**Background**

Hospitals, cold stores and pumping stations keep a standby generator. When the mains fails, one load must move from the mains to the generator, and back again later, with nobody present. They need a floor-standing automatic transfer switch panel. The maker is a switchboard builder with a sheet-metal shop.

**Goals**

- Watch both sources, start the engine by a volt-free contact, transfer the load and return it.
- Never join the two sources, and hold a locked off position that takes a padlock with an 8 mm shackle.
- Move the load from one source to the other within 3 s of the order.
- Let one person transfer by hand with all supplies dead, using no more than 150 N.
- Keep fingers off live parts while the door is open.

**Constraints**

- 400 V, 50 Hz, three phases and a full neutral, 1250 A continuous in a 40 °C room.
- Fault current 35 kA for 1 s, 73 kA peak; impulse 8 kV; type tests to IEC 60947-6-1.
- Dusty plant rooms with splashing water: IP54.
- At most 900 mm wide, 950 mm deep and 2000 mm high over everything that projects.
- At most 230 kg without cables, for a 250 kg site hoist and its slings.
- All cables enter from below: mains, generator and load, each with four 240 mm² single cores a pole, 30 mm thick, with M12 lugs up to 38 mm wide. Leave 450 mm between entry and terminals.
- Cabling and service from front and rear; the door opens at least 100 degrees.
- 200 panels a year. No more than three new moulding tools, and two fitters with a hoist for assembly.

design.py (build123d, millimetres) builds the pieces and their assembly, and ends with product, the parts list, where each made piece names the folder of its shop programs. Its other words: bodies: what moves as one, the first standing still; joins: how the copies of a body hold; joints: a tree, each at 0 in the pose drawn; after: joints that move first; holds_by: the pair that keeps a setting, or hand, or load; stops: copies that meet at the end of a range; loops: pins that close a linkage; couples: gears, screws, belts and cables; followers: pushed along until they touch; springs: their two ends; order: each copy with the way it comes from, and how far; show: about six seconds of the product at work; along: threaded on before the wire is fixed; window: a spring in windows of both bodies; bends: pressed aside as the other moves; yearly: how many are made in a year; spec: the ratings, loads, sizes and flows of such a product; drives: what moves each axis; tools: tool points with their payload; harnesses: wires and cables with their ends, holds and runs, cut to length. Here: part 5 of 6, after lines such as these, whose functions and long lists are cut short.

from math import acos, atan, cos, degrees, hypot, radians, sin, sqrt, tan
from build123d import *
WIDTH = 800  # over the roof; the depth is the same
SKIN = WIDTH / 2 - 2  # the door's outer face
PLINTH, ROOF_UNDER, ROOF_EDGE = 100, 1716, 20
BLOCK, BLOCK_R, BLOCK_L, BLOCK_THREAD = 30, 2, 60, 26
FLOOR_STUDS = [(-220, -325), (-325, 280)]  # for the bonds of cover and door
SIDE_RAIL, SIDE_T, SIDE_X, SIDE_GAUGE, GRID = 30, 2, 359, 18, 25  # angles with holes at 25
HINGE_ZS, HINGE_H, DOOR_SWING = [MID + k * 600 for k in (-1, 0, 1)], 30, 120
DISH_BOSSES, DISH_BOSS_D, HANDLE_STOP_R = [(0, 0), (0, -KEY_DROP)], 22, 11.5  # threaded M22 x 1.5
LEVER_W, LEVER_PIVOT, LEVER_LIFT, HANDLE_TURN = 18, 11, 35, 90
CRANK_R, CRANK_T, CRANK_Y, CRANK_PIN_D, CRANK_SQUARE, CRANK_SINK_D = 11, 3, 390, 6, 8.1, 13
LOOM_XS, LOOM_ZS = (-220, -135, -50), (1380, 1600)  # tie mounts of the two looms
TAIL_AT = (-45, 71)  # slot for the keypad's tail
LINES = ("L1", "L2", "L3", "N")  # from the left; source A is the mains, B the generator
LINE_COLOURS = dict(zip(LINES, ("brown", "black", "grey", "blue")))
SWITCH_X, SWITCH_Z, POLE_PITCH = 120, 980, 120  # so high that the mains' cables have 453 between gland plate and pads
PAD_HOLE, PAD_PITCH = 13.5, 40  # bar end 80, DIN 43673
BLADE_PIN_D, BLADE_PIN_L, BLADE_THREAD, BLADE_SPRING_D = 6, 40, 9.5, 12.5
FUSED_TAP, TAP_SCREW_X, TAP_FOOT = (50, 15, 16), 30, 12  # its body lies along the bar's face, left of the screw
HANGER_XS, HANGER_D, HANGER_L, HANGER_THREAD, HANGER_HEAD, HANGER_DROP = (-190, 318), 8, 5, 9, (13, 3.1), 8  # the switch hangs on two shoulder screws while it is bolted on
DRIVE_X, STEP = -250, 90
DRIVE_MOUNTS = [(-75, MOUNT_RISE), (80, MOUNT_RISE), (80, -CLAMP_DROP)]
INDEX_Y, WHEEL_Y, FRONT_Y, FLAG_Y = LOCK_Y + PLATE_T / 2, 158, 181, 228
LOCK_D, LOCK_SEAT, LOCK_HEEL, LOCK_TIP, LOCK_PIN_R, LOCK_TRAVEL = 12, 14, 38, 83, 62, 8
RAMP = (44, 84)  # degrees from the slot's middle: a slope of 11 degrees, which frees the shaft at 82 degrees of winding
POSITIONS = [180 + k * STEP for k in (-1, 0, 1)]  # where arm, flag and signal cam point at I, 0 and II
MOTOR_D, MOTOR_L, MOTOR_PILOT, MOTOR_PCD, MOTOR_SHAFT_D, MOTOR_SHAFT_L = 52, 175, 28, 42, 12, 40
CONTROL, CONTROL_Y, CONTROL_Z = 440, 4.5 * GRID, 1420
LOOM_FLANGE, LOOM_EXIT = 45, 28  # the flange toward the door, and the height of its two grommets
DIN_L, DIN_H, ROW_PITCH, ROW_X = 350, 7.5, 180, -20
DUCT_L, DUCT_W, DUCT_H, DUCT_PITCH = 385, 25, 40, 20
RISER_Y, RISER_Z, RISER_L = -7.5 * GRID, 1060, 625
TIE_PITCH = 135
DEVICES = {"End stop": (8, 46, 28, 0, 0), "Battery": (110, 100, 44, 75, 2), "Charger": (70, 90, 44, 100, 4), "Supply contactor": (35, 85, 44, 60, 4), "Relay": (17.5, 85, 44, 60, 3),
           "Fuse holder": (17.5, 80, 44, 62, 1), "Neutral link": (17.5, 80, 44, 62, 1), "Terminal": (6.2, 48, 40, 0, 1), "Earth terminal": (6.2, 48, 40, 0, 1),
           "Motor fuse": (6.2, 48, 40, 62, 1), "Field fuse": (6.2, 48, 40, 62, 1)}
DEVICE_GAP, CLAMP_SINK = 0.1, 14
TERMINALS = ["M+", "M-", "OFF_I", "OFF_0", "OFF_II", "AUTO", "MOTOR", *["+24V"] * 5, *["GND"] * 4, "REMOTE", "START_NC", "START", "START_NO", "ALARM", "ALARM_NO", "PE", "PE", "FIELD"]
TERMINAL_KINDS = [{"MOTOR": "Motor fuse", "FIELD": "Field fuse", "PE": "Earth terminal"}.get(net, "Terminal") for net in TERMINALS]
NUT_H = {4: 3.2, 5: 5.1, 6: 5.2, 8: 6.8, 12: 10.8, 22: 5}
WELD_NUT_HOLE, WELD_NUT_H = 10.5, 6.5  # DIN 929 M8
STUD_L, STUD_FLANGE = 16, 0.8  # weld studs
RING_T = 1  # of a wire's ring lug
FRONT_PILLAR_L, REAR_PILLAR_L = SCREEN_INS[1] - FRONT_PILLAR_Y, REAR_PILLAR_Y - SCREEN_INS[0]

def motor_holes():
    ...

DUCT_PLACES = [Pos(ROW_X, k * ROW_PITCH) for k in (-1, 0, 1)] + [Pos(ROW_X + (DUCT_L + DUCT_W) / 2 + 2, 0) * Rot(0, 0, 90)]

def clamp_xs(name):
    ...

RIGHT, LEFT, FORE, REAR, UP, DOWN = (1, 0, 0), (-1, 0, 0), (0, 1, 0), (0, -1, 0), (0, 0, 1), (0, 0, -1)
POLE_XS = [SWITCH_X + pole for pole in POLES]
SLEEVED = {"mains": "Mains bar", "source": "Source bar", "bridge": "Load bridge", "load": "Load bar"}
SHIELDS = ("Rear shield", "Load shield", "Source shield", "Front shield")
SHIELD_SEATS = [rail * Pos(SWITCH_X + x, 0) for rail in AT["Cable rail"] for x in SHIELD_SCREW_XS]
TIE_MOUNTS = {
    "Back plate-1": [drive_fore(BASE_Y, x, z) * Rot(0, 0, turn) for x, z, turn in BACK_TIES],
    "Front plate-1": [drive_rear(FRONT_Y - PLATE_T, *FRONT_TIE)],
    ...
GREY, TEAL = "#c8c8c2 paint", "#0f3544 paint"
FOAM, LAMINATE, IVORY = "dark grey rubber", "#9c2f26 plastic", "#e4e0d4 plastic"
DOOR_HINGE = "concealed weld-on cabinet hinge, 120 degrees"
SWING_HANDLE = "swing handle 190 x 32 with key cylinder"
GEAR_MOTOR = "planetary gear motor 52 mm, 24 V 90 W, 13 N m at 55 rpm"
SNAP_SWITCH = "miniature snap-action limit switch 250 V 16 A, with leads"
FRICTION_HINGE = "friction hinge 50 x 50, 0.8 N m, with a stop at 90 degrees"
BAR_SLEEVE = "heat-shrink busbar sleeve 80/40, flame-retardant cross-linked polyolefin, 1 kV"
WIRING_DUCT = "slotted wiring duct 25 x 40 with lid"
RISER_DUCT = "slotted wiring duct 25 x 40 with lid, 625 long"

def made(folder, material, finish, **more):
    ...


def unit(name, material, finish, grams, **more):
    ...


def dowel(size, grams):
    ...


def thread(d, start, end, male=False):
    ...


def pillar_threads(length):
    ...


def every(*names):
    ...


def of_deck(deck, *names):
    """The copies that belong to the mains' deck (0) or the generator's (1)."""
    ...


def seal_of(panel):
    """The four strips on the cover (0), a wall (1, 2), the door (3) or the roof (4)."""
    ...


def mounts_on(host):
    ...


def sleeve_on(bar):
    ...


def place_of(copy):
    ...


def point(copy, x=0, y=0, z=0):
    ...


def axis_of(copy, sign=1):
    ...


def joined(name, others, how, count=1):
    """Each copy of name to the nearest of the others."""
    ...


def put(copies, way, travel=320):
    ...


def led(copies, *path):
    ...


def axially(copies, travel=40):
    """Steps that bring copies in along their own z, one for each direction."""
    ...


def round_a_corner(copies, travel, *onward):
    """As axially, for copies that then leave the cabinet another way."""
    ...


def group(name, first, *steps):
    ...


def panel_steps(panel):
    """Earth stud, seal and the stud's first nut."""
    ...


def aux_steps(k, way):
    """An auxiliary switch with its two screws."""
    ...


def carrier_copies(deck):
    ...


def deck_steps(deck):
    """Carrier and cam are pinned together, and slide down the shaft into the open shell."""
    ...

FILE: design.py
def pole_steps(x):
    """The bolts are done up to 75 N m from the door and the rear."""
    at_x = lambda name, off=0: [copy for copy in every(name) if point(copy)[0] == x + off]
    aside = (WIDTH, 0, 0)
    steps = []
    for name, rise in zip(SLEEVED.values(), (-125, -125, 120, 120)):
        for bar in at_x(name):
            sleeving = put(sleeve_on(bar), UP) if rise < 0 else {"put": [sleeve_on(bar)], "along": bar}
            steps += [group(bar.lower(), bar, sleeving), led("@" + bar.lower(), (0, 0, rise), aside)]
    for off in (-PAD_PITCH / 2, PAD_PITCH / 2):
        steps += round_a_corner(at_x("Joint washer", off), 5, aside) + round_a_corner(at_x("Nut plate", off), 10, aside)
        steps += round_a_corner(at_x("Long joint bolt", off), 55, aside)
        steps += [led(step["put"], tuple(70 * v for v in step["from"]), (0, 0, 20), tuple(WIDTH * v for v in step["from"])) for step in axially(at_x("Joint bolt", off))]
    return steps


def clinch_nuts_of(copy):
    return [nut for nut, into, _ in joined("Shield nut", every("Cable rail", "Screen stay"), "press") if into == copy]


def cable_rail_steps(rail):
    """Its clinch nuts are pressed in from inside the channel."""
    return [group(rail.lower(), rail, *round_a_corner(clinch_nuts_of(rail), 10, (0, 0, -40))), led("@" + rail.lower(), (0, 0, 50), (WIDTH, 0, 0))]


def stroke(start, way):
    """One step of the switch: the wheel winds the spring, pulls the locking bars, and the shaft flies after it."""
    wound = lambda angle: {"transfer": start + way * angle, "spring store": -way * angle}
    lead = 8  # degrees by which the trailing bar meets the ramp sooner
    return [
        {"move": wound(RAMP[0] - lead), "seconds": 0.45, "steady": True},
        {"move": {**wound(RAMP[1] - lead), **UNLOCKED}, "seconds": 0.5, "steady": True},
        {"move": {"transfer": start + way * STEP, "spring store": 0}, "seconds": 0.2},
        {"move": dict.fromkeys(LOCKS, 0), "seconds": 0.15},
    ]


PIECES = {
    "Post": made("post", "steel DC01", GREY),
    "Frame rail": made("frame_rail", "steel DC01", GREY),
    "Corner block": made("corner_block", "mild steel S235", GREY, threads=[thread(12, (0, 0, 0), (0, 0, -BLOCK_THREAD))]),
    "Cover lug": made("cover_lug", "steel DC01", GREY),
    "Wall lug": made("wall_lug", "steel DC01", GREY),
    "Lug nut": {"bought": "CLINCH M6"},
    "Cover boss": made("cover_boss", "mild steel S235", GREY),
    "Side rail": made("side_rail", "structural steel S355", GREY),
    "Rail gusset": made("rail_gusset", "steel DC01", GREY),
    "Switch rail": made("switch_rail", "galvanised steel DX51D", "zinc steel"),
    "Cable rail": made("cable_rail", "aluminium 5052-H32", "aluminium"),
    "Cleat angle": made("cleat_angle", "aluminium 5052-H32", "aluminium"),
    "Hanger screw": unit("slotted shoulder screw DIN 923 M6x5", "bolt steel 23MnB4", "zinc steel", 7, threads=[thread(6, (0, 0, 0), (0, 0, -HANGER_THREAD), True)]),
    "Hanger nut": {"bought": "ISO4032 M6"},
    "Rail bolt": {"bought": "ISO4017 M8x16"},
    "Contact washer": unit("toothed contact washer NF E 25-511 M8", "spring steel", "zinc steel", 2),
    "Rail nut": {"bought": "ISO4032 M8"},
    "Floor": made("floor", "steel DC01", GREY),
    "Gland gasket": made("gland_gasket", "foam", FOAM),
    "Gland stop": unit("spacer washer 6.4x12x2", "mild steel S235", "zinc steel", 1.3),
    "Gland plate": made("gland_plate", "aluminium 5052-H32", "aluminium"),
    "Gland screw": {"bought": "ISO7045 M6x12"},
    "Floor nut": {"bought": "CLINCH M6"},
    "Power grommet": unit("membrane grommet M40", "rubber EPDM", "grey rubber", 6),
    "Control grommet": unit("membrane grommet M20", "rubber EPDM", "grey rubber", 2),
    "Skid": made("skid", "mild steel S235", TEAL),
    "Skid web": made("skid_web", "steel DC01", TEAL),
    "Skid washer": unit("toothed contact washer NF E 25-511 M12", "spring steel", "zinc steel", 4),
    "Skid bolt": {"bought": "ISO4017 M12x25"},
    "Earth boss": made("earth_boss", "mild steel S235", GREY),
    "Earth bar": made("earth_bar", "copper ETP", "copper"),
    "Earth bolt": {"bought": "ISO4017 M8x20"},
    "Bond screw": {"bought": "ISO4017 M6x16"},
    "Earth bar nut": {"bought": "ISO4032 M6"},
    "Roof": made("roof", "steel DC01", TEAL),
    "Lifting eye": unit("lifting eye bolt DIN 580 M12", "mild steel S235", "zinc steel", 180, threads=[thread(12, (0, 0, 0), (0, 0, -20.5), True)]),
    "Rear cover": made("rear_cover", "steel DC01", GREY),
    "Side wall": made("side_wall", "steel DC01", GREY),
    "Door": made("door", "steel DC01", GREY),
    "Upright gasket": made("upright_gasket", "foam", FOAM),
    "Cross gasket": made("cross_gasket", "foam", FOAM),
    "Sealing washer": {"bought": "NYLON M6"},
    "Panel screw": {"bought": "ISO7380 M6x12", "finish": "zinc steel"},
    "Earth stud": unit("weld stud ISO 13918 PT M6x16", "mild steel S235", "steel", 4, threads=[thread(6, (0, 0, STUD_FLANGE), (0, 0, STUD_L), True)]),
    "Stud nut": {"bought": "ISO4032 M6"},
    "Bond nut": {"bought": "ISO4032 M6"},
    "Warning label": made("warning_label", "polyester film", "#e8b81c plastic"),
    "Door stiffener": made("door_stiffener", "steel DC01", GREY),
    "Door brace": made("door_brace", "steel DC01", GREY),
    "Hinge leaf": unit(DOOR_HINGE, "mild steel S235", GREY, 70),
    "Hinge knuckle": unit(DOOR_HINGE, "mild steel S235", GREY, 25),
    "Handle dish": unit(SWING_HANDLE, "PA6-GF30", "#17404f plastic", 80, threads=[thread(DISH_BOSS_D, (*at, 0), (*at, CRANK_Y + 0.1 - SKIN), True) for at in DISH_BOSSES]),
    "Handle spindle": unit(SWING_HANDLE, "zinc", TEAL, 40, threads=[thread(6, (0, 0, CRANK_Y - CRANK_T - SKIN), (0, 0, 1))]),
    "Handle lever": unit(SWING_HANDLE, "PA6-GF30", "#17404f plastic", 50),
    "Handle nut": unit("lock nut M22x1.5", "zinc", "zinc steel", 8, threads=[thread(DISH_BOSS_D, (0, 0, 0), (0, 0, NUT_H[DISH_BOSS_D]))]),
    "Latch crank": made("latch_crank", "alloy steel 42CrMo4", "zinc steel"),
    "Crank screw": {"bought": "ISO7045 M6x10"},
    "Latch bar": made("latch_bar", "structural steel S355", "zinc steel"),
    "Latch guide": made("latch_guide", "mild steel S235", GREY),
    "Guide washer": unit("thick washer DIN 7349 M5", "mild steel S235", "zinc steel", 2.4),
    "Guide screw": {"bought": "ISO7380 M5x10"},
    "Keeper": made("keeper", "mild steel S235", GREY),
    "Bezel": made("bezel", "ABS V0", "#202124 plastic"),
    "Bezel gasket": made("bezel_gasket", "foam", FOAM),
    "Keypad": unit("self-adhesive membrane keypad, 12 keys", "polyester film", "#333438 plastic", 40),
    "Window": made("window", "PC", "clear"),
    "Light pipe": unit("press-in light pipe 3 x 8", "PC", "clear", 0.1),  # its gripping ribs are not drawn
    "Display": unit("graphic LCD 128 x 64, 3.3 V 0.3 W", "glass", "#66726c plastic", 40),
    "Controller board": made("controller_board", "FR4", "green plastic"),
    "Board screw": {"bought": "TAPPING 3x8"},
    "Controller case": made("controller_case", "galvanised steel DX51D", "zinc steel"),
    "Controller screw": {"bought": "TAPPING 3.5x13"},
    "Case stud": {"bought": "STUD M4x10"},
    "Case nut": {"bought": "ISO4032 M4"},
    "Deck shell": made("deck_shell", "BMC", "#3a3c40 plastic"),
    "Fixed contact": made("fixed_contact", "copper ETP", "silver"),
    "Arcing tip": made("arcing_tip", "tungsten-copper contact", "silver"),
    "Arc splitter": made("arc_splitter", "steel DC01", "zinc steel"),
    "Phase barrier": made("phase_barrier", "GPO-3 laminate", LAMINATE),
    "Contact carrier": made("contact_carrier", "G10 laminate", "#9aa86a plastic"),
    "Cam yoke": made("cam_yoke", "mild steel S235", "zinc steel"),
    "Cam roller": made("cam_roller", "case-hardening steel 16MnCr5", "steel"),
    "Yoke pin": dowel("6x14", 3),
    "Contact blade": made("contact_blade", "copper ETP", "silver"),
    "Blade spring": unit("stack of 13 disc springs DIN 2093 C 12.5, free length 10.4", "spring steel", "blackened steel", 3.3),  # drawn as one ring
    "Blade screw": unit("hexagon socket shoulder screw ISO 7379 6x40, M5", "alloy steel 42CrMo4", "blackened steel", 12,
                        threads=[thread(5, (0, 0, -BLADE_PIN_L), (0, 0, -BLADE_PIN_L - BLADE_THREAD), True)]),
    "Blade nut": unit("all-metal lock nut ISO 7042 M5", "bolt steel 23MnB4", "zinc steel", 1.4, threads=[thread(5, (0, 0, 0), (0, 0, NUT_H[5]))]),
    "Switch bracket": made("switch_bracket", "mild steel S235", "zinc steel"),
    "Tie strap": made("tie_strap", "mild steel S235", "zinc steel"),
    "Tie rod": {"bought": "ROD M8x230"},
    "Tie nut": {"bought": "ISO4032 M8"},
    "Mount nut": unit("weld nut DIN 929 M8", "mild steel S235", "zinc steel", 6, threads=[thread(8, (0, 0, 0), (0, 0, WELD_NUT_H))]),
    "Mount washer": unit("toothed contact washer NF E 25-511 M8, for the switch", "spring steel", "zinc steel", 2),
    "Mount screw": {"bought": "ISO4017 M8x16"},
    "Mains bar": made("mains_bar", "copper ETP", "tin"),
    "Source bar": made("source_bar", "copper ETP", "tin"),
    "Fused tap": unit("busbar voltage tap, screw-on fuse holder with fuse 10x38 gG 10 A 500 V 120 kA", "PA6-GF30 V0", "dark grey plastic", 25),
    "Sense screw": {"bought": "ISO4762 M5x10", "finish": "zinc steel"},
    "Load bridge": made("load_bridge", "copper ETP", "tin"),
    "Load bar": made("load_bar", "copper ETP", "tin"),
    **{f"{line} {kind} sleeve": unit(f"{BAR_SLEEVE}, {colour}, for the {bar.lower()}", "LDPE", f"{colour} plastic", 5 if kind == "source" else 15)  # cross-linked, good to 125 C
       for kind, bar in SLEEVED.items() for line, colour in LINE_COLOURS.items()},
    "Joint washer": unit("conical spring washer DIN 6796 12", "spring steel", "zinc steel", 12),
    "Joint bolt": {"bought": "ISO4017 M12x35"},
    "Long joint bolt": {"bought": "ISO4017 M12x45"},
    "Nut plate": made("nut_plate", "steel C45", "zinc steel"),
    "Bar clamp": made("bar_clamp", "GPO-3 laminate", LAMINATE),
    "Short spacer": made("short_spacer", "filament-wound GRP", IVORY),
    "Long spacer": made("long_spacer", "filament-wound GRP", IVORY),
    "Load spacer": made("load_spacer", "filament-wound GRP", IVORY),
    "Clamp rod": {"bought": "ROD M8x240"},
    "Load rod": {"bought": "ROD M8x200"},
    "Rod washer": unit("conical spring washer DIN 6796 8", "spring steel", "zinc steel", 3),
    "Clamp nut": {"bought": "ISO4032 M8"},
    "Pillar bolt": {"bought": "ISO4017 M8x25"},
    "Pillar nut": {"bought": "ISO4032 M8"},
    "Front pillar": made("front_pillar", "PA6 V0", IVORY, threads=pillar_threads(FRONT_PILLAR_L)),
    "Rear pillar": made("rear_pillar", "PA6 V0", IVORY, threads=pillar_threads(REAR_PILLAR_L)),
    "Hood rest": made("hood_rest", "PA6 V0", IVORY),
    "Front screen": made("front_screen", "PC V0", "clear"),
    "Rear screen": made("rear_screen", "PC V0", "clear"),
    "Screen stay": made("screen_stay", "aluminium 5052-H32", "aluminium"),
    "Screen washer": {"bought": "NYLON M8"},
    "Screen screw": {"bought": "ISO7380 M8x20"},
    "Rear shield": made("rear_shield", "PC V0", "clear"),
    "Load shield": made("load_shield", "PC V0", "clear"),
    "Source shield": made("source_shield", "PC V0", "clear"),
    "Front shield": made("front_shield", "PC V0", "clear"),
    "Shield nut": {"bought": "CLINCH M6"},
    "Shield washer": {"bought": "NYLON M6"},
    "Shield screw": {"bought": "ISO7380 M6x12", "finish": "zinc steel"},
    "Back plate": made("back_plate", "mild steel S235", "zinc steel"),
    "Index plate": made("index_plate", "steel C45", "zinc steel"),
    "Front plate": made("front_plate", "mild steel S235", "zinc steel"),
    "Drive pillar": made("drive_pillar", "aluminium 6061-T6", "aluminium"),
    "Plate spacer": made("plate_spacer", "aluminium 6061-T6", "aluminium"),
    "Back plate screw": {"bought": "ISO4762 M8x20"},
    "Plate washer": {"bought": "ISO7089 M8"},
    "Front plate screw": {"bought": "ISO4017 M8x65"},
    "Drive case": made("drive_case", "galvanised steel DX51D", "zinc steel"),
    "Case screw": {"bought": "ISO7045 M4x12"},
    **{name: unit("membrane grommet M20 for 4 mm plate", "rubber EPDM", "grey rubber", 2) for name in ("Drive grommet", "Guard grommet")},
    "Tie mount": unit("self-adhesive cable tie mount 19 x 19", "PA6", IVORY, 1),
    "Shaft bush": unit("sintered flanged bush 16x22x16", "sintered bronze", "bronze", 24),
    "Hub bush": unit("polymer flanged bush 30x34x9", "acetal (POM)", "grey plastic", 4),
    "Pinion bush": unit("polymer flanged bush 25x28x11.5", "acetal (POM)", "grey plastic", 3),
    "Contact shaft": made("contact_shaft", "alloy steel 42CrMo4", "steel"),
    "Signal cam": made("signal_cam", "acetal (POM)", IVORY),
    "Deck cam": made("deck_cam", "steel C45", "blackened steel"),
    "Flywheel hub": made("flywheel_hub", "phosphor bronze", "bronze"),
    "Flywheel": made("flywheel", "mild steel S235", "blackened steel"),
    "Slip spring": unit("stack of 8 disc springs DIN 2093 A 16, free length 10", "spring steel", "blackened steel", 8),  # drawn as one ring
    "Slip screw": {"bought": "ISO4762 M8x45"},
    "Slip nut": {"bought": "ISO7040 M8"},
    "Spring drum": made("spring_drum", "acetal (POM)", IVORY),
    "Store spring": made("store_spring", "spring steel", "blackened steel"),
    "Lock arm": made("lock_arm", "alloy steel 42CrMo4", "blackened steel"),
    "Arm pin": dowel("12x85", 75),
    "Arm screw": {"bought": "ISO4026 M6x10"},
    "Locking bar": made("locking_bar", "alloy steel 42CrMo4", "steel"),
    "Lock spring": made("lock_spring", "spring steel", "steel"),
    "Release pin": dowel("6x24", 5),
    "Release roller": made("release_roller", "phosphor bronze", "bronze"),
    "Drive wheel": made("drive_wheel", "steel C45", "blackened steel"),
    "Wheel pin": made("wheel_pin", "alloy steel 42CrMo4", "blackened steel"),
    "Wheel hub": made("wheel_hub", "phosphor bronze", "bronze"),
    "Hub screw": {"bought": "ISO4762 M6x16"},
    "Motor case": unit(GEAR_MOTOR, "mild steel S235", "black paint", 1700, threads=[thread(5, (x, y, 0), (x, y, -10)) for x, y in motor_holes()]),
    "Motor shaft": unit(GEAR_MOTOR, "steel C45", "steel", 50),
    "Motor screw": {"bought": "ISO7380 M5x12"},
    "Pinion": made("pinion", "steel C45", "blackened steel"),
    "Clutch knob": made("clutch_knob", "acetal (POM)", "black plastic"),
    "Knob pin": unit("spring pin ISO 8752 3x24", "spring steel", "blackened steel", 0.8),
    "Detent leaf": made("detent_leaf", "stainless spring steel 301", "stainless steel", flexible=True),
    "Detent screw": {"bought": "ISO7045 M4x5"},
    "Position flag": made("position_flag", "structural steel S355", "#c0281e paint"),
    "Flag washer": unit("large washer ISO 7093 M6", "mild steel S235", "zinc steel", 2.8),
    "Flag screw": {"bought": "ISO7045 M6x12"},
    "Padlock lug": made("padlock_lug", "mild steel S235", "zinc steel"),
    "Hand lever": made("hand_lever", "wear steel 450 HB", "black paint"),
    "Lever knob": unit("ball knob DIN 319 E 32 M8, with steel insert", "bakelite", "black plastic", 26, threads=[thread(8, (0, 0, 0), (0, 0, 12))]),
    "Lever screw": {"bought": "ISO7380 M8x16"},
    "Lever stud": {"bought": "STUD M6x25"},  # the flush heads of the self-clinching studs are not drawn
    "Lever washer": {"bought": "DIN137 M6"},
    "Lever nut": {"bought": "DIN466 M6"},
    "Aux switch": unit(SNAP_SWITCH, "PA6-GF30 V0", "black plastic", 7),
    "Aux plunger": unit(SNAP_SWITCH, "acetal (POM)", "red plastic", 0.2),
    "Aux washer": {"bought": "ISO7089 M3"},
    "Aux screw": {"bought": "ISO4762 M3x14"},  # with the case off, a key reaches them behind the cam
    "Guard flap": made("guard_flap", "PC V0", "clear"),
    "Flap striker": made("flap_striker", "acetal (POM)", IVORY),
    "Flap feeler": made("flap_feeler", "acetal (POM)", IVORY),
    "Flap hinge base": unit(FRICTION_HINGE, "zinc", "black paint", 30),
    "Flap hinge wing": unit(FRICTION_HINGE, "zinc", "black paint", 30),
    "Flap stud": {"bought": "STUD M4x10"},
    "Flap washer": {"bought": "ISO7089 M4"},
    "Flap screw": {"bought": "ISO7045 M4x12"},
    "Flap nut": {"bought": "ISO4032 M4"},
    "Control plate": made("control_plate", "galvanised steel DX51D", "zinc steel"),
    "Control bolt": {"bought": "ISO4017 M8x16"},
    "Control nut": {"bought": "ISO4032 M8"},
    "DIN rail": unit("DIN rail 35 x 7.5, slotted, 350 long", "galvanised steel DX51D", "zinc steel", 115),
    "Duct": unit(WIRING_DUCT, "PVC", "grey plastic", 45),
    "Duct lid": unit(WIRING_DUCT, "PVC", "grey plastic", 18),
    "Fixing screw": {"bought": "ISO7045 M4x8"},
    "Fixing nut": {"bought": "CLINCH M4"},
    "End stop": unit("DIN rail end clip", "PA6-GF30 V0", "grey plastic", 10),
    "Battery": unit("high-temperature NiMH battery module 24 V 1.6 Ah with charge control and 8 A fuse", "ABS V0", "dark grey plastic", 1200),
    "Charger": unit("modular battery charger 230 V to 24 V 150 W", "ABS V0", "dark grey plastic", 450),
    "Terminal": unit("DIN rail terminal block 4 mm2 800 V 32 A", "PA6-GF30 V0", "grey plastic", 9),
    "Supply contactor": unit("modular changeover contactor for two supplies 230 V 25 A, coil on the first", "PA6-GF30 V0", IVORY, 220),
    "Relay": unit("modular changeover relay, coil 24 V, 16 A", "PA6-GF30 V0", IVORY, 65),
    "Fuse holder": unit("modular fuse holder with fuse 10x38 gG 4 A 500 V", "PA6-GF30 V0", IVORY, 65),
    "Neutral link": unit("modular holder with neutral link 10x38, 32 A 500 V", "PA6-GF30 V0", IVORY, 60),
    "Earth terminal": unit("DIN rail earth terminal block 6 mm2, its foot in contact with the rail", "PA6-GF30 V0", "#7fb52c plastic", 20),
    "Motor fuse": unit("DIN rail fuse terminal block with time-lag fuse 5x20 T 4 A", "PA6-GF30 V0", "black plastic", 16),
    "Field fuse": unit("DIN rail fuse terminal block with fuse 5x20 F 0.5 A", "PA6-GF30 V0", "black plastic", 16),
    "Plus bridge": unit("plug-in bridge for terminal blocks, 5 poles 32 A", "copper", "red plastic", 5),
    "Minus bridge": unit("plug-in bridge for terminal blocks, 4 poles 32 A", "copper", "blue plastic", 4),
    **{name: unit("membrane grommet M20 for 1.5 mm sheet", "rubber EPDM", "grey rubber", 2) for name in ("Signal grommet", "Sensing grommet")},
    "Riser": unit(RISER_DUCT, "PVC", "grey plastic", 73),
    "Riser lid": unit(RISER_DUCT, "PVC", "grey plastic", 29),
    "Riser screw": {"bought": "ISO7380 M8x12", "finish": "zinc steel"},
    "Riser nut": {"bought": "ISO4032 M8"},
}

POSTS, RAILS = every("Post"), every("Frame rail")
PANELS = every("Rear cover", "Side wall", "Door")
RAIL_WASHERS, EARTH_WASHERS, CONTROL_WASHERS = (every("Contact washer")[first:end] for first, end in ((0, -6), (-6, -4), (-4, None)))
FLYWHEEL = ("Flywheel", "Slip spring", "Slip screw", "Slip nut")
SHAFT_AT = [DRIVE_X, WHEEL_Y, SWITCH_Z]
AUX_NAMES = ("aux I", "aux 0", "aux II", "guard switch")
DOOR_OPEN = {"lever": LEVER_LIFT, "handle": HANDLE_TURN, "door": DOOR_SWING}
LOCKS = ("lower locking bar", "upper locking bar")
UNLOCKED = dict.fromkeys(LOCKS, LOCK_TRAVEL)


# ================================================================ wiring
ABOVE, BELOW = 1, -1
LOW_DUCT, MID_DUCT, TOP_DUCT, SIDE_DUCT = every("Duct")
SIDE_DUCT_X = DUCT_PLACES[3].position.X
FUSES = {source: every("Fuse holder")[3 * k:3 * k + 3] + [f"Neutral link-{k + 1}"] for k, source in enumerate("AB")}

PLUS, MINUS, SIGNAL = "1.5 mm2 red", "1.5 mm2 black", "0.75 mm2 blue flex"
MOTOR_AMPS, COIL_AMPS = 5.5, 0.02


def in_duct(duct, x, z, side=0):
    """A point over the plate's x: in the middle of a level duct, or in its upper or lower wall."""
    return point(duct, x - ROW_X, side * DUCT_W / 2, z)


def breakout(duct, x, z):
    return {"at": in_duct(duct, x, z), "along": FORE}


def dressed(*via):
    return {"via": via, "dressed": True}


def laid(duct, *via):
    return {**dressed(*via), "in": duct}


def wrapped(*via):
    return {"via": via, "cover": "spiral"}


def door_loop(grommet, length, inward=0):
    """The wrapped loom hangs in a loop between the control plate and the door, dressed inward to clear the post."""
    return wrapped("exit", length, point(grommet, -70, inward, 28), point(grommet, -90, 40 + inward, 25), "tie 1", LOOM_XS[1] - LOOM_XS[0], "tie 2")


def ties(host, bundle, first=0, count=None):
    """Holds on the tie mounts of a copy, for a bundle of that diameter: tie 1, tie 2 and so on."""
    return {f"tie {k}": {"tie": mount, "at": point(mount, z=5.1 + bundle / 2), "along": [round(v) for v in Plane(place_of(mount)).y_dir], **({"after": "@door"} if host == "Door-1" else {})}
            for k, mount in enumerate(mounts_on(host)[first:][:count], 1)}


def ferrules(side, copies, names):
    """Wire ends in the screw clamps above or below devices on a rail; a clamp without a name stays empty."""
    clamps = []
    for copy in copies:
        kind = copy.rpartition("-")[0]
        _, height, shoulder, *_ = DEVICES[kind]
        clamps += [(copy, point(copy, x, side * height / 2, shoulder - CLAMP_SINK)) for x in clamp_xs(kind)]
    used = [(str(name), *clamp) for name, clamp in zip(names, clamps) if name]
    middle = [(a + b) / 2 for a, b in zip(used[0][2], used[-1][2])]
    return {"on": used[len(used) // 2][1], "by": "ferrule", "at": middle, "out": (0, 0, side), "row": FORE, "pins": {name: at for name, _, at in used}}


def terminals(side, first, last):
    row = [f"{kind}-{TERMINAL_KINDS[:k].count(kind)}" for k, kind in enumerate(TERMINAL_KINDS, 1)]
    return ferrules(side, row[first - 1:last], range(first, last + 1))


def relays(side, first, *names):
    """Two relays side by side: contacts 12, 11 and 14 above, the coil's A1 and A2 below."""
    return ferrules(side, every("Relay")[first - 1:first + 1], [name and f"K{first + k // 3} {name}" for k, name in enumerate(names)])


def ring_on(copy, out, size=6):
    """A ring lug on a stud's first nut, or under a screw or nut."""
    z = NUT_H[6] if copy.startswith("Stud nut") else -RING_T
    return {"on": copy, "by": f"ring M{size}", "at": point(copy, z=z), "out": out, "row": axis_of(copy)}


def tap_clamp(copy):
    return {"on": copy, "by": "ferrule", "at": point(copy, -TAP_FOOT / 2 - FUSED_TAP[0], 0, FUSED_TAP[2] / 2), "out": LEFT, "row": UP}


def plugs(*refs):
    return {ref: {"board": "Controller board-1", "ref": ref, "after": "@door", "keyed": f"coding pin in way {k}"} for k, ref in enumerate(refs, 1)}


def bond(name, after, start, end, *run, holds=None):
    return {"name": f"{name} bond", "after": after, "ends": {"a": start, "b": end}, "holds": holds or {}, "runs": [["a", *run, "b"]],
            "wires": [["PE", "a.1", "b.1", "6 mm2 green-yellow flex"]]}


BONDS = [
    bond("Door", "@door", ring_on("Stud nut-6", FORE), ring_on("Stud nut-4", DOWN), 360),
    bond("Latch side wall", "@wall 1", ring_on("Bond screw-3", REAR), ring_on("Stud nut-2", DOWN), 310),
    bond("Hinge side wall", "@wall 2", ring_on("Bond screw-2", REAR), ring_on("Stud nut-3", DOWN), 335),
    bond("Cover", "@cover", ring_on("Stud nut-5", RIGHT), ring_on("Stud nut-1", UP), 320),
    bond("Control plate", "Riser nut-1", ring_on("Bond screw-1", FORE), ferrules(BELOW, ["Earth terminal-2"], [1]),
         130, "floor", 140, *[word for k in range(1, 8) for word in (f"tie {k}", TIE_PITCH)], "tie 8", 130, "plate", 150, in_duct(LOW_DUCT, 155, 15), in_duct(LOW_DUCT, 125, 20),
         holds={**ties("Post-2", 4.8), **{name: ties(host, 4.8)["tie 1"] for name, host in (("floor", "Floor-1"), ("plate", "Control plate-1"))}}),
]

# The motor's and the auxiliary switches' leads leave the drive by its grommet, get their ferrules, and end on terminals 1 to 10.
DRIVE_HARNESS = {
    "name": "Drive",
    "after": "@controls",
    "ends": {
        "motor": {"on": "Motor case-1", "by": "lead", "at": point("Motor case-1", -MOTOR_D / 2, 0, 65 - MOTOR_L), "out": LEFT, "row": UP},
        **{name: {"on": copy, "by": "lead", "at": point(copy, 8, 0, 6), "out": axis_of(plunger, -1)} for name, copy, plunger in zip(AUX_NAMES, every("Aux switch"), every("Aux plunger"))},
        "X": {**terminals(BELOW, 1, 10), "fitted_in_place": True},
    },
    "holds": {
        "fork": {"at": point("Drive grommet-1", z=-35), "along": REAR},
        "exit": {"by": "Drive grommet-1", "at": point("Drive grommet-1", z=3), "along": REAR},
        **{name: {**hold, "after": "Aux screw-5"} for name, hold in ties("Back plate-1", 6).items()},
        "front": {**ties("Front plate-1", 6)["tie 1"], "after": "Aux screw-7"},
        "index": {"by": "Guard grommet-1", "at": point("Guard grommet-1", z=3), "along": REAR},
        **{name.replace("tie", "pillar"): {**hold, "after": "@front plate"} for name, hold in ties("Drive pillar-4", 6).items()},
        "riser": {"tie": "Riser-1", "at": point("Riser-1", 90, -DUCT_W / 2 - 6, 12), "along": UP},
        "rail": {"tie": "Side rail-5", "at": point("Side rail-5", -6, 6.5 * GRID, -SIDE_GAUGE), "along": UP},
    },
    "runs": [
        ["motor", 90, "fork"],
        ["guard switch", 65, "front", 85, "index", 80, "pillar 1", 90, "pillar 2", 110, "tie 3", 80, "fork"],
        ["aux I", 105, point("Back plate-1", -30, 100, -35), "fork"],
        ["aux 0", 90, "tie 2"],
        ["aux II", 125, point("Back plate-1", -45, -72, -8), "tie 1", 100, "tie 2", 75, "fork", 39, "exit"],
        wrapped("exit", 120, "riser", 67, "rail"),
        laid(LOW_DUCT, "rail", 354, in_duct(LOW_DUCT, -255, 24), in_duct(LOW_DUCT, -215, 31), in_duct(LOW_DUCT, 0, 31), "X"),
    ],
    "wires": [
        ["M+", "motor.1", "X.1", PLUS, MOTOR_AMPS],
        ["M-", "motor.2", "X.2", MINUS, MOTOR_AMPS],
        *[[TERMINALS[to + k - 1], f"{name}.{lead}", f"X.{to + k}", "0.75 mm2 blue", COIL_AMPS] for k, name in enumerate(AUX_NAMES[:3]) for lead, to in ((1, 8), (2, 3))],
        *[[TERMINALS[to - 1], f"guard switch.{lead}", f"X.{to}", PLUS, MOTOR_AMPS] for lead, to in ((1, 7), (2, 6))],
    ],
}

# Each wire is fused on its bar, and runs along the bar clamps and, in a sleeve, up the riser. Silicone bears the bars' heat.
TAP_HARNESS = {
    "name": "Voltage taps",
    "after": "Sense screw-5",
    "ends": {
        **{f"{source} {line}": tap_clamp(f"Fused tap-{4 * n + 4 - k}") for n, source in enumerate("AB") for k, line in enumerate(LINES)},
        **{f"fuses {source}": ferrules(BELOW, FUSES[source], LINES) for source in "AB"},
    },
    "holds": {
        **{name.replace("tie", source): hold for source, clamp in zip("AB", every("Bar clamp")[::3]) for name, hold in ties(clamp, 6.6).items()},
        "A 4": {"at": point("Mains bar-1", -70, -93, 40), "along": LEFT},
        **{name: ties(clamp, 7.7)["tie 1"] for name, clamp in (("B 4", "Bar clamp-3"), ("B 5", "Bar clamp-2"))},
        "both": {"at": point("Mains bar-1", -100, -95, 53), "along": LEFT},
        **ties("Switch rail-1", 10.8),
        "fork": breakout(MID_DUCT, -125, 12),
    },
    "runs": [
        *[[f"{source} {line}", 100, f"{source} {k}"] for source in "AB" for k, line in enumerate(LINES[:3], 1)],
        ["A N", 49, "A 4"],
        ["B N", 55, "B 4"],
        *[[f"{source} {k}", POLE_PITCH + 4, point(f"Short spacer-{3 * n + 3 - k}", 0, (2 * n - 1) * 15, 9), f"{source} {k + 1}"] for n, source in enumerate("AB") for k in (1, 2)],
        ["A 3", 80, "A 4", 35, "both"],
        ["B 3", 100, "B 4", 92, "B 5", 70, "both", 51, "tie 1", 70, "tie 2"],
        {**laid("Riser-1", "tie 2", 1010, point("Riser-1", -315, -80, 45), point("Riser-1", -345, -45, 20), point("Riser-1", -345, 0, 20),
                point("Riser-1", CONTROL_Z - RISER_Z, 0, 22), in_duct(MID_DUCT, -215, 21), in_duct(MID_DUCT, -160, 12), "fork"), "cover": "sleeve"},
        dressed("fork", 75, in_duct(MID_DUCT, -100, 14), in_duct(MID_DUCT, -100, 22, 1.5), "fuses A"),
        laid(MID_DUCT, "fork", 156, in_duct(MID_DUCT, -20, 13), in_duct(MID_DUCT, -20, 16, 1.5), "fuses B"),
    ],
    "wires": [[f"{source}_{line}_BAR", f"{source} {line}.1", f"fuses {source}.{line}", f"1.5 mm2 {colour} silicone 600 V", 0.7] for source in "AB" for line, colour in LINE_COLOURS.items()],
}

# From the fuses to the controller and the supply contactor; L1 and N leave their holders in twin ferrules.
SENSING_HARNESS = {
    "name": "Sensing",
    "after": "@controls",
    "ends": {
        "contactor": ferrules(ABOVE, every("Supply contactor"), ["A_L1", "A_N", "B_L1", "B_N"]),
        **{f"fuses {source}": ferrules(ABOVE, FUSES[source], LINES) for source in "AB"},
        **plugs("J4", "J5"),
    },
    "holds": {
        "A": breakout(TOP_DUCT, -75, LOOM_EXIT),
        "B": breakout(TOP_DUCT, 5, LOOM_EXIT),
        "exit": {"by": "Sensing grommet-1", "at": point("Sensing grommet-1", z=3), "along": FORE},
        **ties("Door-1", 9.5, first=3),
    },
    "runs": [
        laid(TOP_DUCT, "contactor", 108, in_duct(TOP_DUCT, -140, LOOM_EXIT, -1.5), in_duct(TOP_DUCT, -140, LOOM_EXIT), "A", 80, "B", 218, "exit"),
        dressed("fuses A", 70, in_duct(TOP_DUCT, -100, LOOM_EXIT, -1.5), in_duct(TOP_DUCT, -100, LOOM_EXIT), "A"),
        dressed("fuses B", 70, in_duct(TOP_DUCT, -20, LOOM_EXIT, -1.5), in_duct(TOP_DUCT, -20, LOOM_EXIT), "B"),
        door_loop("Sensing grommet-1", 305),
        ["tie 2", 110, "J4"],
        ["tie 2", 85, "tie 3", 80, "J5"],
    ],
    "wires": [
        *[[f"{source}_{line}", f"fuses {source}.{line}", f"contactor.{source}_{line}", f"0.75 mm2 {LINE_COLOURS[line]} flex", 0.6] for source in "AB" for line in ("L1", "N")],
        *[[f"{source}_{line}", f"fuses {source}.{line}", f"{plug}.{k}", f"0.75 mm2 {LINE_COLOURS[line]} flex"] for source, plug in (("A", "J4"), ("B", "J5")) for k, line in enumerate(LINES, 1)],
    ],
}

CHARGER_HARNESSES = [
    {"name": "Charger input", "after": "@controls",
     "ends": {"contactor": ferrules(BELOW, every("Supply contactor"), [None, "L", "N"]), "charger": ferrules(ABOVE, every("Charger"), ["L", "N"])},
     "runs": [dressed("contactor", 86, in_duct(MID_DUCT, -140, 31, ABOVE), in_duct(MID_DUCT, -140, 31, BELOW), "charger")],
     "wires": [["AUX_L", "contactor.L", "charger.L", "0.75 mm2 brown", 0.6], ["AUX_N", "contactor.N", "charger.N", "0.75 mm2 blue", 0.6]]},
    {"name": "Charger output", "after": "@controls",
     "ends": {"charger": ferrules(BELOW, every("Charger"), [None, "+", "-"]), "X": terminals(BELOW, 12, 13)},
     "runs": [laid(LOW_DUCT, "charger", 284, in_duct(LOW_DUCT, -120, 21, 1.5), in_duct(LOW_DUCT, -120, 21), in_duct(LOW_DUCT, 60, 21), in_duct(LOW_DUCT, 60, 21, 1.5), "X")],
     "wires": [["+24V", "charger.+", "X.12", PLUS, 6.3], ["GND", "charger.-", "X.13", MINUS, 6.3]]},
    {"name": "Minus to earth", "after": "@controls",
     "ends": {"minus": terminals(BELOW, 16, 16), "earth": terminals(BELOW, 23, 23)},
     "runs": [["minus", 70, "earth"]],
     "wires": [["GND>PE", "minus.16", "earth.23", "1.5 mm2 green-yellow flex"]]},
]

# K1 and K2 each lift one motor lead from minus to AUTO, so that both together can only stop it. Each coil is fed
# through the auxiliary switch of the position that it runs to. Without AUTO at J3 (flap open, or motor fuse blown) the controller
# gives its alarm. Terminals 3, 5, 6 and 10 and contact 14 of K2 take twin ferrules.
CONTROL_HARNESS = {
    "name": "Control",
    "after": "@controls",
    "ends": {
        "motor contacts": relays(ABOVE, 1, 12, 11, 14, 12, 11, 14),
        "signal contacts": relays(ABOVE, 3, 12, 11, 14, None, 11, 14),
        "motor coils": relays(BELOW, 1, *["A1", None, "A2"] * 2),
        "signal coils": relays(BELOW, 3, *["A1", None, "A2"] * 2),
        "battery": ferrules(BELOW, every("Battery"), ["+", "-"]),
        "drive": terminals(ABOVE, 1, 7),
        "supply": terminals(ABOVE, 8, 16),
        "field": terminals(ABOVE, 17, 25),
        "case": {**ring_on("Case nut-1", LEFT, 4), "after": "@door"},
        **plugs("J1", "J2", "J3"),
    },
    "holds": {
        **{name: breakout(MID_DUCT, x, LOOM_EXIT) for name, x in (("a", -15), ("b", 25), ("c", 85), ("d", 125))},
        "e": breakout(LOW_DUCT, -15, 13),
        "exit": {"by": "Signal grommet-1", "at": point("Signal grommet-1", z=3), "along": FORE},
        **ties("Door-1", 10.9, count=3),
    },
    "runs": [
        laid(MID_DUCT, "a", 40, "b", 60, "c", 40, "d", 98, "exit"),
        *[dressed(end, length, in_duct(MID_DUCT, slot, LOOM_EXIT, 1.5 * side), in_duct(MID_DUCT, slot, LOOM_EXIT), to)
          for end, length, side, slot, to in (("motor contacts", 108, BELOW, -80, "a"), ("signal contacts", 67, BELOW, -40, "a"), ("drive", 82, BELOW, 0, "b"),
                                              ("supply", 84, BELOW, 60, "c"), ("battery", 61, ABOVE, 60, "c"), ("field", 83, BELOW, 100, "d"))],
        laid(SIDE_DUCT, "d", 440, in_duct(MID_DUCT, 165, 14), in_duct(MID_DUCT, SIDE_DUCT_X, 14), in_duct(LOW_DUCT, SIDE_DUCT_X, 13), "e"),
        *[dressed(end, length, in_duct(LOW_DUCT, slot, 16, 1.5), in_duct(LOW_DUCT, slot, 13), "e") for end, length, slot in (("motor coils", 116, -80), ("signal coils", 75, -40))],
        door_loop("Signal grommet-1", 295, inward=8),
        ["tie 1", 145, "case"],
        ["tie 2", 100, "J1"],
        ["tie 2", 85, "tie 3", 80, "J2"],
        ["tie 3", 110, "J3"],
    ],
    "wires": [
        ["+24V", "battery.+", "supply.12", PLUS, MOTOR_AMPS],
        ["GND", "battery.-", "supply.13", MINUS, MOTOR_AMPS],
        ["+24V", "supply.11", "J1.1", "0.75 mm2 red flex", 0.3],
        ["GND", "supply.16", "J1.2", "0.75 mm2 black flex", 0.3],
        ["PE", "field.23", "case.1", "1.5 mm2 green-yellow flex"],
        *[[TERMINALS[k - 1], f"motor contacts.K{k} 11", f"drive.{k}", colour, MOTOR_AMPS] for k, colour in ((1, PLUS), (2, MINUS))],
        *[["AUTO", "drive.6", f"motor contacts.K{k} 14", PLUS, MOTOR_AMPS] for k in (1, 2)],
        *[["GND", f"supply.{13 + k}", f"motor contacts.K{k} 12", MINUS, MOTOR_AMPS] for k in (1, 2)],
        *[[TERMINALS[2 * k], f"drive.{2 * k + 1}", f"motor coils.K{k} A1", SIGNAL, COIL_AMPS] for k in (1, 2)],
        *[["+24V", f"supply.{6 + k}", f"signal coils.K{k} A1", SIGNAL, COIL_AMPS] for k in (3, 4)],
        *[[f"K{k}", f"{use} coils.K{k} A2", f"J2.{k}", SIGNAL, COIL_AMPS] for k, use in enumerate(("motor", "motor", "signal", "signal"), 1)],
        *[[TERMINALS[k + 1], f"drive.{k + 2}", f"J3.{k}", SIGNAL] for k in (1, 2, 3)],
        ["REMOTE", "field.17", "J3.4", SIGNAL],
        ["AUTO", "motor contacts.K2 14", "J3.5", SIGNAL],
        ["+24V", "supply.8", "drive.7", PLUS, MOTOR_AMPS],
        ["+24V", "supply.10", "field.25", "0.75 mm2 red flex", COIL_AMPS],
        *[[TERMINALS[k - 1], f"signal contacts.{contact}", f"field.{k}", "0.75 mm2 orange", 2] for k, contact in enumerate(("K3 12", "K3 11", "K3 14", "K4 11", "K4 14"), 18)],
    ],
}

KEYPAD_TAIL = {
    "name": "Keypad tail",
    "after": "Board screw-1",
    "ends": {"keys": {"on": "Keypad-1", "by": "lead", "at": point("Keypad-1", *TAIL_AT), "out": REAR, "row": RIGHT, "pitch": 1}, "J6": {"board": "Controller board-1", "ref": "J6"}},
    "runs": [["keys", 20, "J6"]],
    "cables": [{"kind": "FFC 7-way 1.0 pitch", "from": "keys", "to": "J6"}],
}

# ================================================================ order of assembly
ORDER = [
    # the welded frame
    {"put": RAILS[:1]},
    *[put(rail, UP) for rail in RAILS[1:4]],
    group("floor", "Floor-1", *axially(every("Floor nut")), put(every("Earth boss") + every("Earth stud")[4:], UP)),
    put("@floor", UP),
    put(POSTS, UP),
    *[put(rail, UP) for rail in RAILS[4:]],
    *axially(every("Corner block")),
    *[put([c for c in every("Side rail") if point(c)[0] * way[0] < 0], way) for way in (LEFT, RIGHT)],
    put(every("Rail gusset"), RIGHT),
    *[step for lug, nut in zip(every("Cover lug", "Wall lug"), every("Lug nut"))
      for step in (group(lug.lower(), lug, *axially([nut])), put("@" + lug.lower(), axis_of(lug)))],
    put(every("Hinge leaf"), FORE),
    *[led(boss, axis_of(boss, -100), (0, 0, ROOF_UNDER)) for boss in every("Cover boss")],
    *axially(every("Keeper")),
    # base, cable entry, earth bar
    *[group(f"skid {k + 1}", skid, *axially(every("Skid web")[2 * k:2 * k + 2])) for k, skid in enumerate(every("Skid"))],
    put("@skid 1", DOWN),
    put("@skid 2", DOWN),
    *[led([c for c in every(name) if point(c)[1] * s > 0], (0, 0, -30), (0, s * 60, 0)) for name in ("Skid washer", "Skid bolt") for s in (-1, 1)],
    led("Gland gasket-1", (0, 0, 100), (0, WIDTH, 0)),
    led(every("Gland stop") + every("Stud nut")[4:], (0, 0, 100), (0, WIDTH, 0)),
    group("gland plate", "Gland plate-1", *axially(every("Power grommet", "Control grommet"))),
    led("@gland plate", (0, 0, 100), (0, WIDTH, 0)),
    led(every("Gland screw", "Earth bar"), (0, 0, 100), (0, WIDTH, 0)),
    led(EARTH_WASHERS, (0, 0, 100), (0, WIDTH, 0)),
    led(every("Earth bolt", "Bond screw"), (0, 0, 100), (0, WIDTH, 0)),
    led(every("Earth bar nut"), (0, 0, -15), (0, 30, 0), (0, 0, 100), (0, WIDTH, 0)),
    led(every("Switch rail"), (0, 0, 50), (WIDTH, 0, 0)),
    *[step for rail in every("Cable rail") for step in cable_rail_steps(rail)],
    led("Cleat angle-1", (0, 0, 50), (WIDTH, 0, 0)),
    led(every("Rail bolt"), (0, 0, 30), (WIDTH, 0, 0)),
    *[led(copies, (0, 0, -60), (WIDTH, 0, 0)) for copies in (RAIL_WASHERS, every("Rail nut"))],
    *axially(every("Pillar bolt", "Hanger screw")),
    *axially(every("Pillar nut", "Hanger nut")),
    # the switch, on the bench
    group("switch", "Back plate-1",
          put(every("Mount nut")[:len(DRIVE_MOUNTS)], FORE),
          *axially(every("Shaft bush", "Drive grommet") + mounts_on("Back plate-1")),
          put("Contact shaft-1", FORE),
          put("Signal cam-1", FORE),
          *[step for k in range(len(POSITIONS)) for step in aux_steps(k, FORE)],
          *deck_steps(0),
          group("flywheel", "Flywheel hub-1", *[step for name in FLYWHEEL for step in axially(every(name), 60)]),
          put("@flywheel", FORE),
          *deck_steps(1),
          group("bracket", "Switch bracket-1", put(every("Mount nut")[len(DRIVE_MOUNTS):], FORE)),
          put("@bracket", REAR),
          *axially(every("Tie strap")),
          *axially(every("Tie rod"), 240),
          *axially(every("Rod washer")[:6]),
          *axially(every("Tie nut")),
          put(every("Drive pillar", "Spring drum"), FORE),
          *axially(every("Back plate screw") + mounts_on("Drive pillar-4")),
          put("Store spring-1", FORE),  # pliers hold its legs wound until the arm's pin is between them
          group("arm", "Lock arm-1", put("Arm pin-1", FORE), put(every("Lock spring"), LEFT), put(every("Locking bar"), LEFT),
                put(every("Release pin"), FORE), put(every("Release roller"), FORE)),
          put("@arm", FORE),
          put("Arm screw-1", DOWN, 30),
          group("motor plate", "Index plate-1", put(every("Motor case", "Motor shaft"), REAR), *axially(every("Motor screw", "Guard grommet"))),
          put("@motor plate", FORE),
          group("wheel", "Drive wheel-1", put(every("Wheel hub", "Wheel pin"), FORE), *axially(every("Hub screw"))),
          put("@wheel", FORE),
          put(every("Pinion", "Plate spacer"), FORE),
          group("front plate", "Front plate-1", put("Padlock lug-1", FORE), put(every("Hub bush", "Pinion bush", "Lever stud") + mounts_on("Front plate-1"), REAR), *aux_steps(3, REAR)),
          put("@front plate", FORE),
          put(every("Plate washer", "Detent leaf", "Position flag"), FORE),
          put(every("Front plate screw", "Detent screw", "Flag washer", "Clutch knob"), FORE),
          group("hand lever", "Hand lever-1", put("Lever screw-1", REAR), put("Lever knob-1", FORE)),
          put("@hand lever", FORE),
          *axially(every("Flag screw", "Knob pin", "Lever washer")),
          *axially(every("Lever nut")),
          group("drive case", "Drive case-1", put(every("Flap stud"), DOWN, 20)),
          put("@drive case", LEFT),
          group("stay", "Screen stay-1", *axially(clinch_nuts_of("Screen stay-1"))),
          put("@stay", UP),
          *axially(every("Case screw")),
          group("flap", "Guard flap-1",
                put(every("Flap hinge base", "Flap hinge wing"), UP),
                put("Flap feeler-1", REAR),
                *[step for name in ("Flap washer", "Flap screw") for step in axially(every(name)[:3])],
                put(every("Flap nut")[:2], UP)),
          put("Flap striker-1", FORE),
          led("@flap", (0, 0, 10), (0, 100, 0)),
          *[put(copy, FORE) for copy in ("Flap washer-4", "Flap screw-4")],
          put(every("Flap nut")[2:], UP)),
    # a hoist carries it in two slings, passed between the decks under the outer upper tie rods, and lowers its keyholes onto the hanger screws
    led("@switch", (0, 0, HANGER_DROP), (0, 60, 0), (0, 0, 300), (WIDTH, 0, 0)),
    *[step for name in ("Mount washer", "Mount screw") for step in round_a_corner(every(name), 100, (0, 0, -100), (WIDTH, 0, 0))],
    # bars and their supports
    *[step for x in POLE_XS for step in pole_steps(x)],
    *[led([c for c in every("Phase barrier") if (point(c)[2] - SWITCH_Z) * s > 0], (0, 0, s * 260), (0, WIDTH, 0)) for s in (-1, 1)],
    *[group(f"clamp {k}", f"Bar clamp-{k}", *axially(mounts_on(f"Bar clamp-{k}"))) for k in range(1, 5)],
    *[put(f"@clamp {k}", DOWN) for k in range(1, 5)],
    led(every("Short spacer", "Long spacer"), (0, 0, -200), (0, WIDTH, 0)),
    *axially(every("Clamp rod"), 240),
    led("Bar clamp-5", (0, 0, -6), (WIDTH, 0, 0)),
    led("Bar clamp-6", (0, 0, 6), (WIDTH, 0, 0)),
    put(every("Load spacer"), REAR),
    *axially(every("Load rod"), 240),
    *axially(every("Rod washer")[6:]),
    *axially(every("Clamp nut")[:9]),
    *round_a_corner(every("Clamp nut")[9:], 11, (0, -WIDTH, 0)),
    # controls and screens
    group("controls", "Control plate-1",
          *axially(every("Fixing nut")),
          *axially(every("DIN rail", "Duct") + mounts_on("Control plate-1")),
          *axially(every("Fixing screw")),
          *[put(copy, RIGHT) for copy in every(*DEVICES)],
          *axially(every("Plus bridge", "Minus bridge", "Signal grommet", "Sensing grommet"))),
    led("@controls", (60, 0, 0), (0, WIDTH, 0)),
    *round_a_corner(every("Control bolt"), 100, (0, WIDTH, 0)),
    led("Riser-1", (60, 0, 0), (0, -WIDTH, 0)),
    *axially(mounts_on("Switch rail-1")),
    *round_a_corner(mounts_on("Floor-1") + mounts_on("Post-2"), 80, (0, WIDTH, 0)),
    *round_a_corner(every("Riser screw"), 70, (0, -WIDTH, 0)),
    *axially(CONTROL_WASHERS),
    *axially(every("Control nut", "Riser nut")),
    *axially(every("Fused tap")),
    *axially(every("Sense screw")),
    *round_a_corner(every("Duct lid"), 60, (0, WIDTH, 0)),
    led("Riser lid-1", (30, 0, 0), (0, -WIDTH, 0)),
    *round_a_corner(every("Front pillar"), 30, (0, 0, 60), (WIDTH, 0, 0)),
    *axially(every("Rear pillar")),
    *round_a_corner(every("Hood rest"), 30, (WIDTH, 0, 0)),
    *[led(copies[:len(SHIELD_SEATS)], (0, 0, 50), (WIDTH, 0, 0)) for copies in (every(*SHIELDS), every("Shield washer"), every("Shield screw"))],
    led("Rear screen-1", (0, -60, 0), (-60, 0, 0), (0, -WIDTH, 0)),
    led("Front screen-1", (0, 150, 0), (-60, 0, 0), (0, WIDTH, 0)),
    *[step for name in ("Screen washer", "Screen screw") for step in round_a_corner(every(name), 30, (0, 0, 60), (WIDTH, 0, 0))],
    *[step for name in ("Shield washer", "Shield screw") for step in axially(every(name)[len(SHIELD_SEATS):])],
    # the door
    group("door", "Door-1",
          put(every("Door stiffener", "Door brace", "Hinge knuckle", "Latch guide"), REAR),
          *panel_steps(3),
          put(mounts_on("Door-1") + ["Bond nut-4"], REAR),  # this nut and the case's come off again for their leads when the door hangs
          put(every("Handle dish", "Handle spindle", "Handle lever"), FORE),
          *axially(every("Handle nut")),
          put("Latch crank-1", REAR),
          put("Crank screw-1", REAR),
          put("Latch bar-1", REAR),
          *[put(every(name), REAR) for name in ("Guide washer", "Guide screw")],
          group("controller", "Bezel-1",
                put(every("Window", "Light pipe"), FORE),
                put("Keypad-1", FORE),
                group("board", "Controller board-1", put("Display-1", FORE)),
                put("@board", REAR),
                put(every("Board screw"), REAR)),
          put("Bezel gasket-1", FORE),
          put("@controller", FORE),
          group("controller case", "Controller case-1", put("Case stud-1", FORE)),
          put("@controller case", REAR),
          *axially(every("Controller screw", "Case nut")),
          put("Warning label-2", FORE)),
    # cover, walls, door and roof
    group("cover", "Rear cover-1", *panel_steps(0), put("Warning label-1", REAR)),
    *[group(f"wall {k}", f"Side wall-{k}", *panel_steps(k)) for k in (1, 2)],
    put("@wall 1", RIGHT),
    put("@wall 2", LEFT),
    put("@cover", REAR),
    *axially(every("Sealing washer")),
    *axially(every("Panel screw")),
    *round_a_corner(every("Bond nut")[:3] + every("Bond nut")[4:], 100, (0, 0, 60), (0, WIDTH, 0)),
    led("@door", (0, 0, 22), (0, 100, 0)),
    group("roof", "Roof-1", *[put(copy, DOWN) for copy in seal_of(4)]),
    put("@roof", UP),
    *axially(every("Lifting eye")),
]

product = {
    "name": "Automatic transfer switch panel 1250 A",
    "yearly": 200,
    "pieces": PIECES,
    "bodies": {
        "frame": POSTS,
        "door": every("Door", "Door stiffener", "Door brace", "Hinge knuckle", "Handle dish", "Handle nut", "Latch guide", "Guide washer", "Guide screw", "Bezel", "Bezel gasket", "Keypad",
                      "Window", "Light pipe", "Display", "Controller board", "Board screw", "Controller case", "Controller screw", "Case stud", "Case nut")
        + mounts_on("Door-1") + seal_of(3) + ["Earth stud-4", "Stud nut-4", "Bond nut-4", "Warning label-2"],
        "spindle": every("Handle spindle", "Latch crank", "Crank screw"),
        "lever": every("Handle lever"),
        "latch": every("Latch bar"),
        "wheel": every("Drive wheel", "Wheel pin", "Wheel hub", "Hub screw"),
        "shaft": every("Contact shaft", "Signal cam", "Deck cam", "Flywheel hub", "Spring drum", "Store spring", "Lock arm", "Arm pin", "Arm screw", "Lock spring", "Position flag", "Flag washer", "Flag screw"),
        "flywheel": every(*FLYWHEEL),
        **{name: [f"{piece}-{k}" for piece in ("Locking bar", "Release pin", "Release roller")] for k, name in enumerate(LOCKS, 1)},
        "motor shaft": every("Motor shaft"),
        "pinion": every("Pinion", "Clutch knob", "Knob pin"),
        "flap": every("Guard flap", "Flap striker", "Flap feeler", "Flap hinge wing", "Flap washer", "Flap screw") + every("Flap nut")[:2],
        "mains carrier": carrier_copies(0),
        "generator carrier": carrier_copies(1),
        **{name: [copy] for name, copy in zip(AUX_NAMES, every("Aux plunger"))},
    },
    "joins": [
        # Thread locker, which is not listed, secures the screws and plain nuts of latch, decks and drive
        # MIG welds in frame, skids, hinges, guides and padlock lug; spot and stud welds on the panels; projection welds on the nuts
        *joined("Frame rail", POSTS, "weld", 2),
        *joined("Side rail", POSTS, "weld", 2),
        *joined("Rail gusset", every("Side rail"), "weld"),
        *[j for name in ("Corner block", "Cover lug", "Wall lug", "Hinge leaf", "Keeper") for j in joined(name, POSTS, "weld")],
        *joined("Floor", RAILS, "weld", 4),
        *joined("Cover boss", RAILS, "weld"),
        *joined("Earth boss", ["Floor-1"], "weld"),
        *joined("Skid web", every("Skid"), "weld"),
        *[j for name in ("Door stiffener", "Door brace", "Hinge knuckle", "Latch guide") for j in joined(name, ["Door-1"], "weld")],
        *[[panel, stud, "weld"] for stud, panel in zip(every("Earth stud"), PANELS + ["Floor-1"] * len(FLOOR_STUDS))],
        ["Padlock lug-1", "Front plate-1", "weld"],
        *joined("Mount nut", every("Back plate", "Switch bracket"), "weld"),
        *[[nut, lug, "press"] for nut, lug in zip(every("Lug nut"), every("Cover lug", "Wall lug"))],
        # the two bridges are plugged into the terminals' spring contacts
        *[j for name, into in (("Floor nut", "Floor"), ("Fixing nut", "Control plate"), ("Light pipe", "Bezel"),
                               ("Shaft bush", "Back plate"), ("Hub bush", "Front plate"), ("Pinion bush", "Front plate"), ("Lever stud", "Front plate"), ("Arm pin", "Lock arm"),
                               ("Wheel pin", "Drive wheel"), ("Release pin", "Locking bar"), ("Clutch knob", "Pinion"), ("Knob pin", "Pinion"), ("Case stud", "Controller case"),
                               ("Flap stud", "Drive case"), ("Plus bridge", "Terminal"), ("Minus bridge", "Terminal"))
          for j in joined(name, every(into), "press")],
        *joined("Shield nut", every("Cable rail", "Screen stay"), "press"),
        *[[tip, contact, "braze"] for tip, contact in zip(every("Arcing tip"), every("Fixed contact"))],
        *[[yoke_pin, yoke, "press"] for deck in (0, 1) for yoke_pin in of_deck(deck, "Yoke pin") for yoke in of_deck(deck, "Cam yoke")],
        *[[yoke_pin, f"Contact carrier-{deck + 1}", "press"] for deck in (0, 1) for yoke_pin in of_deck(deck, "Yoke pin")[2:]],
        *[[bar, sleeve_on(bar), "press"] for bar in every(*SLEEVED.values())],  # shrunk on by heat
        *[[gasket, panel, "glue"] for k, panel in enumerate(PANELS + ["Roof-1"]) for gasket in seal_of(k)],
        *joined("Warning label", PANELS, "glue"),
        *[[host, mount, "glue"] for host in TIE_MOUNTS for mount in mounts_on(host)],
        ["Bezel gasket-1", "Door-1", "glue"],
        *[[copy, "Bezel-1", "glue"] for copy in every("Keypad", "Window")],
        ["Display-1", "Controller board-1", "solder"],
        *[[copy, "Gland plate-1", "snap"] for copy in every("Power grommet", "Control grommet")],
        ["Drive grommet-1", "Back plate-1", "snap"],
        ["Guard grommet-1", "Index plate-1", "snap"],
        *[[copy, "Control plate-1", "snap"] for copy in every("Signal grommet", "Sensing grommet")],
        *[[barrier, shell, "snap"] for deck in (0, 1) for barrier in of_deck(deck, "Phase barrier") for shell in of_deck(deck, "Deck shell")],
        *[j for name in DEVICES for j in joined(name, every("DIN rail"), "snap")],
    ],
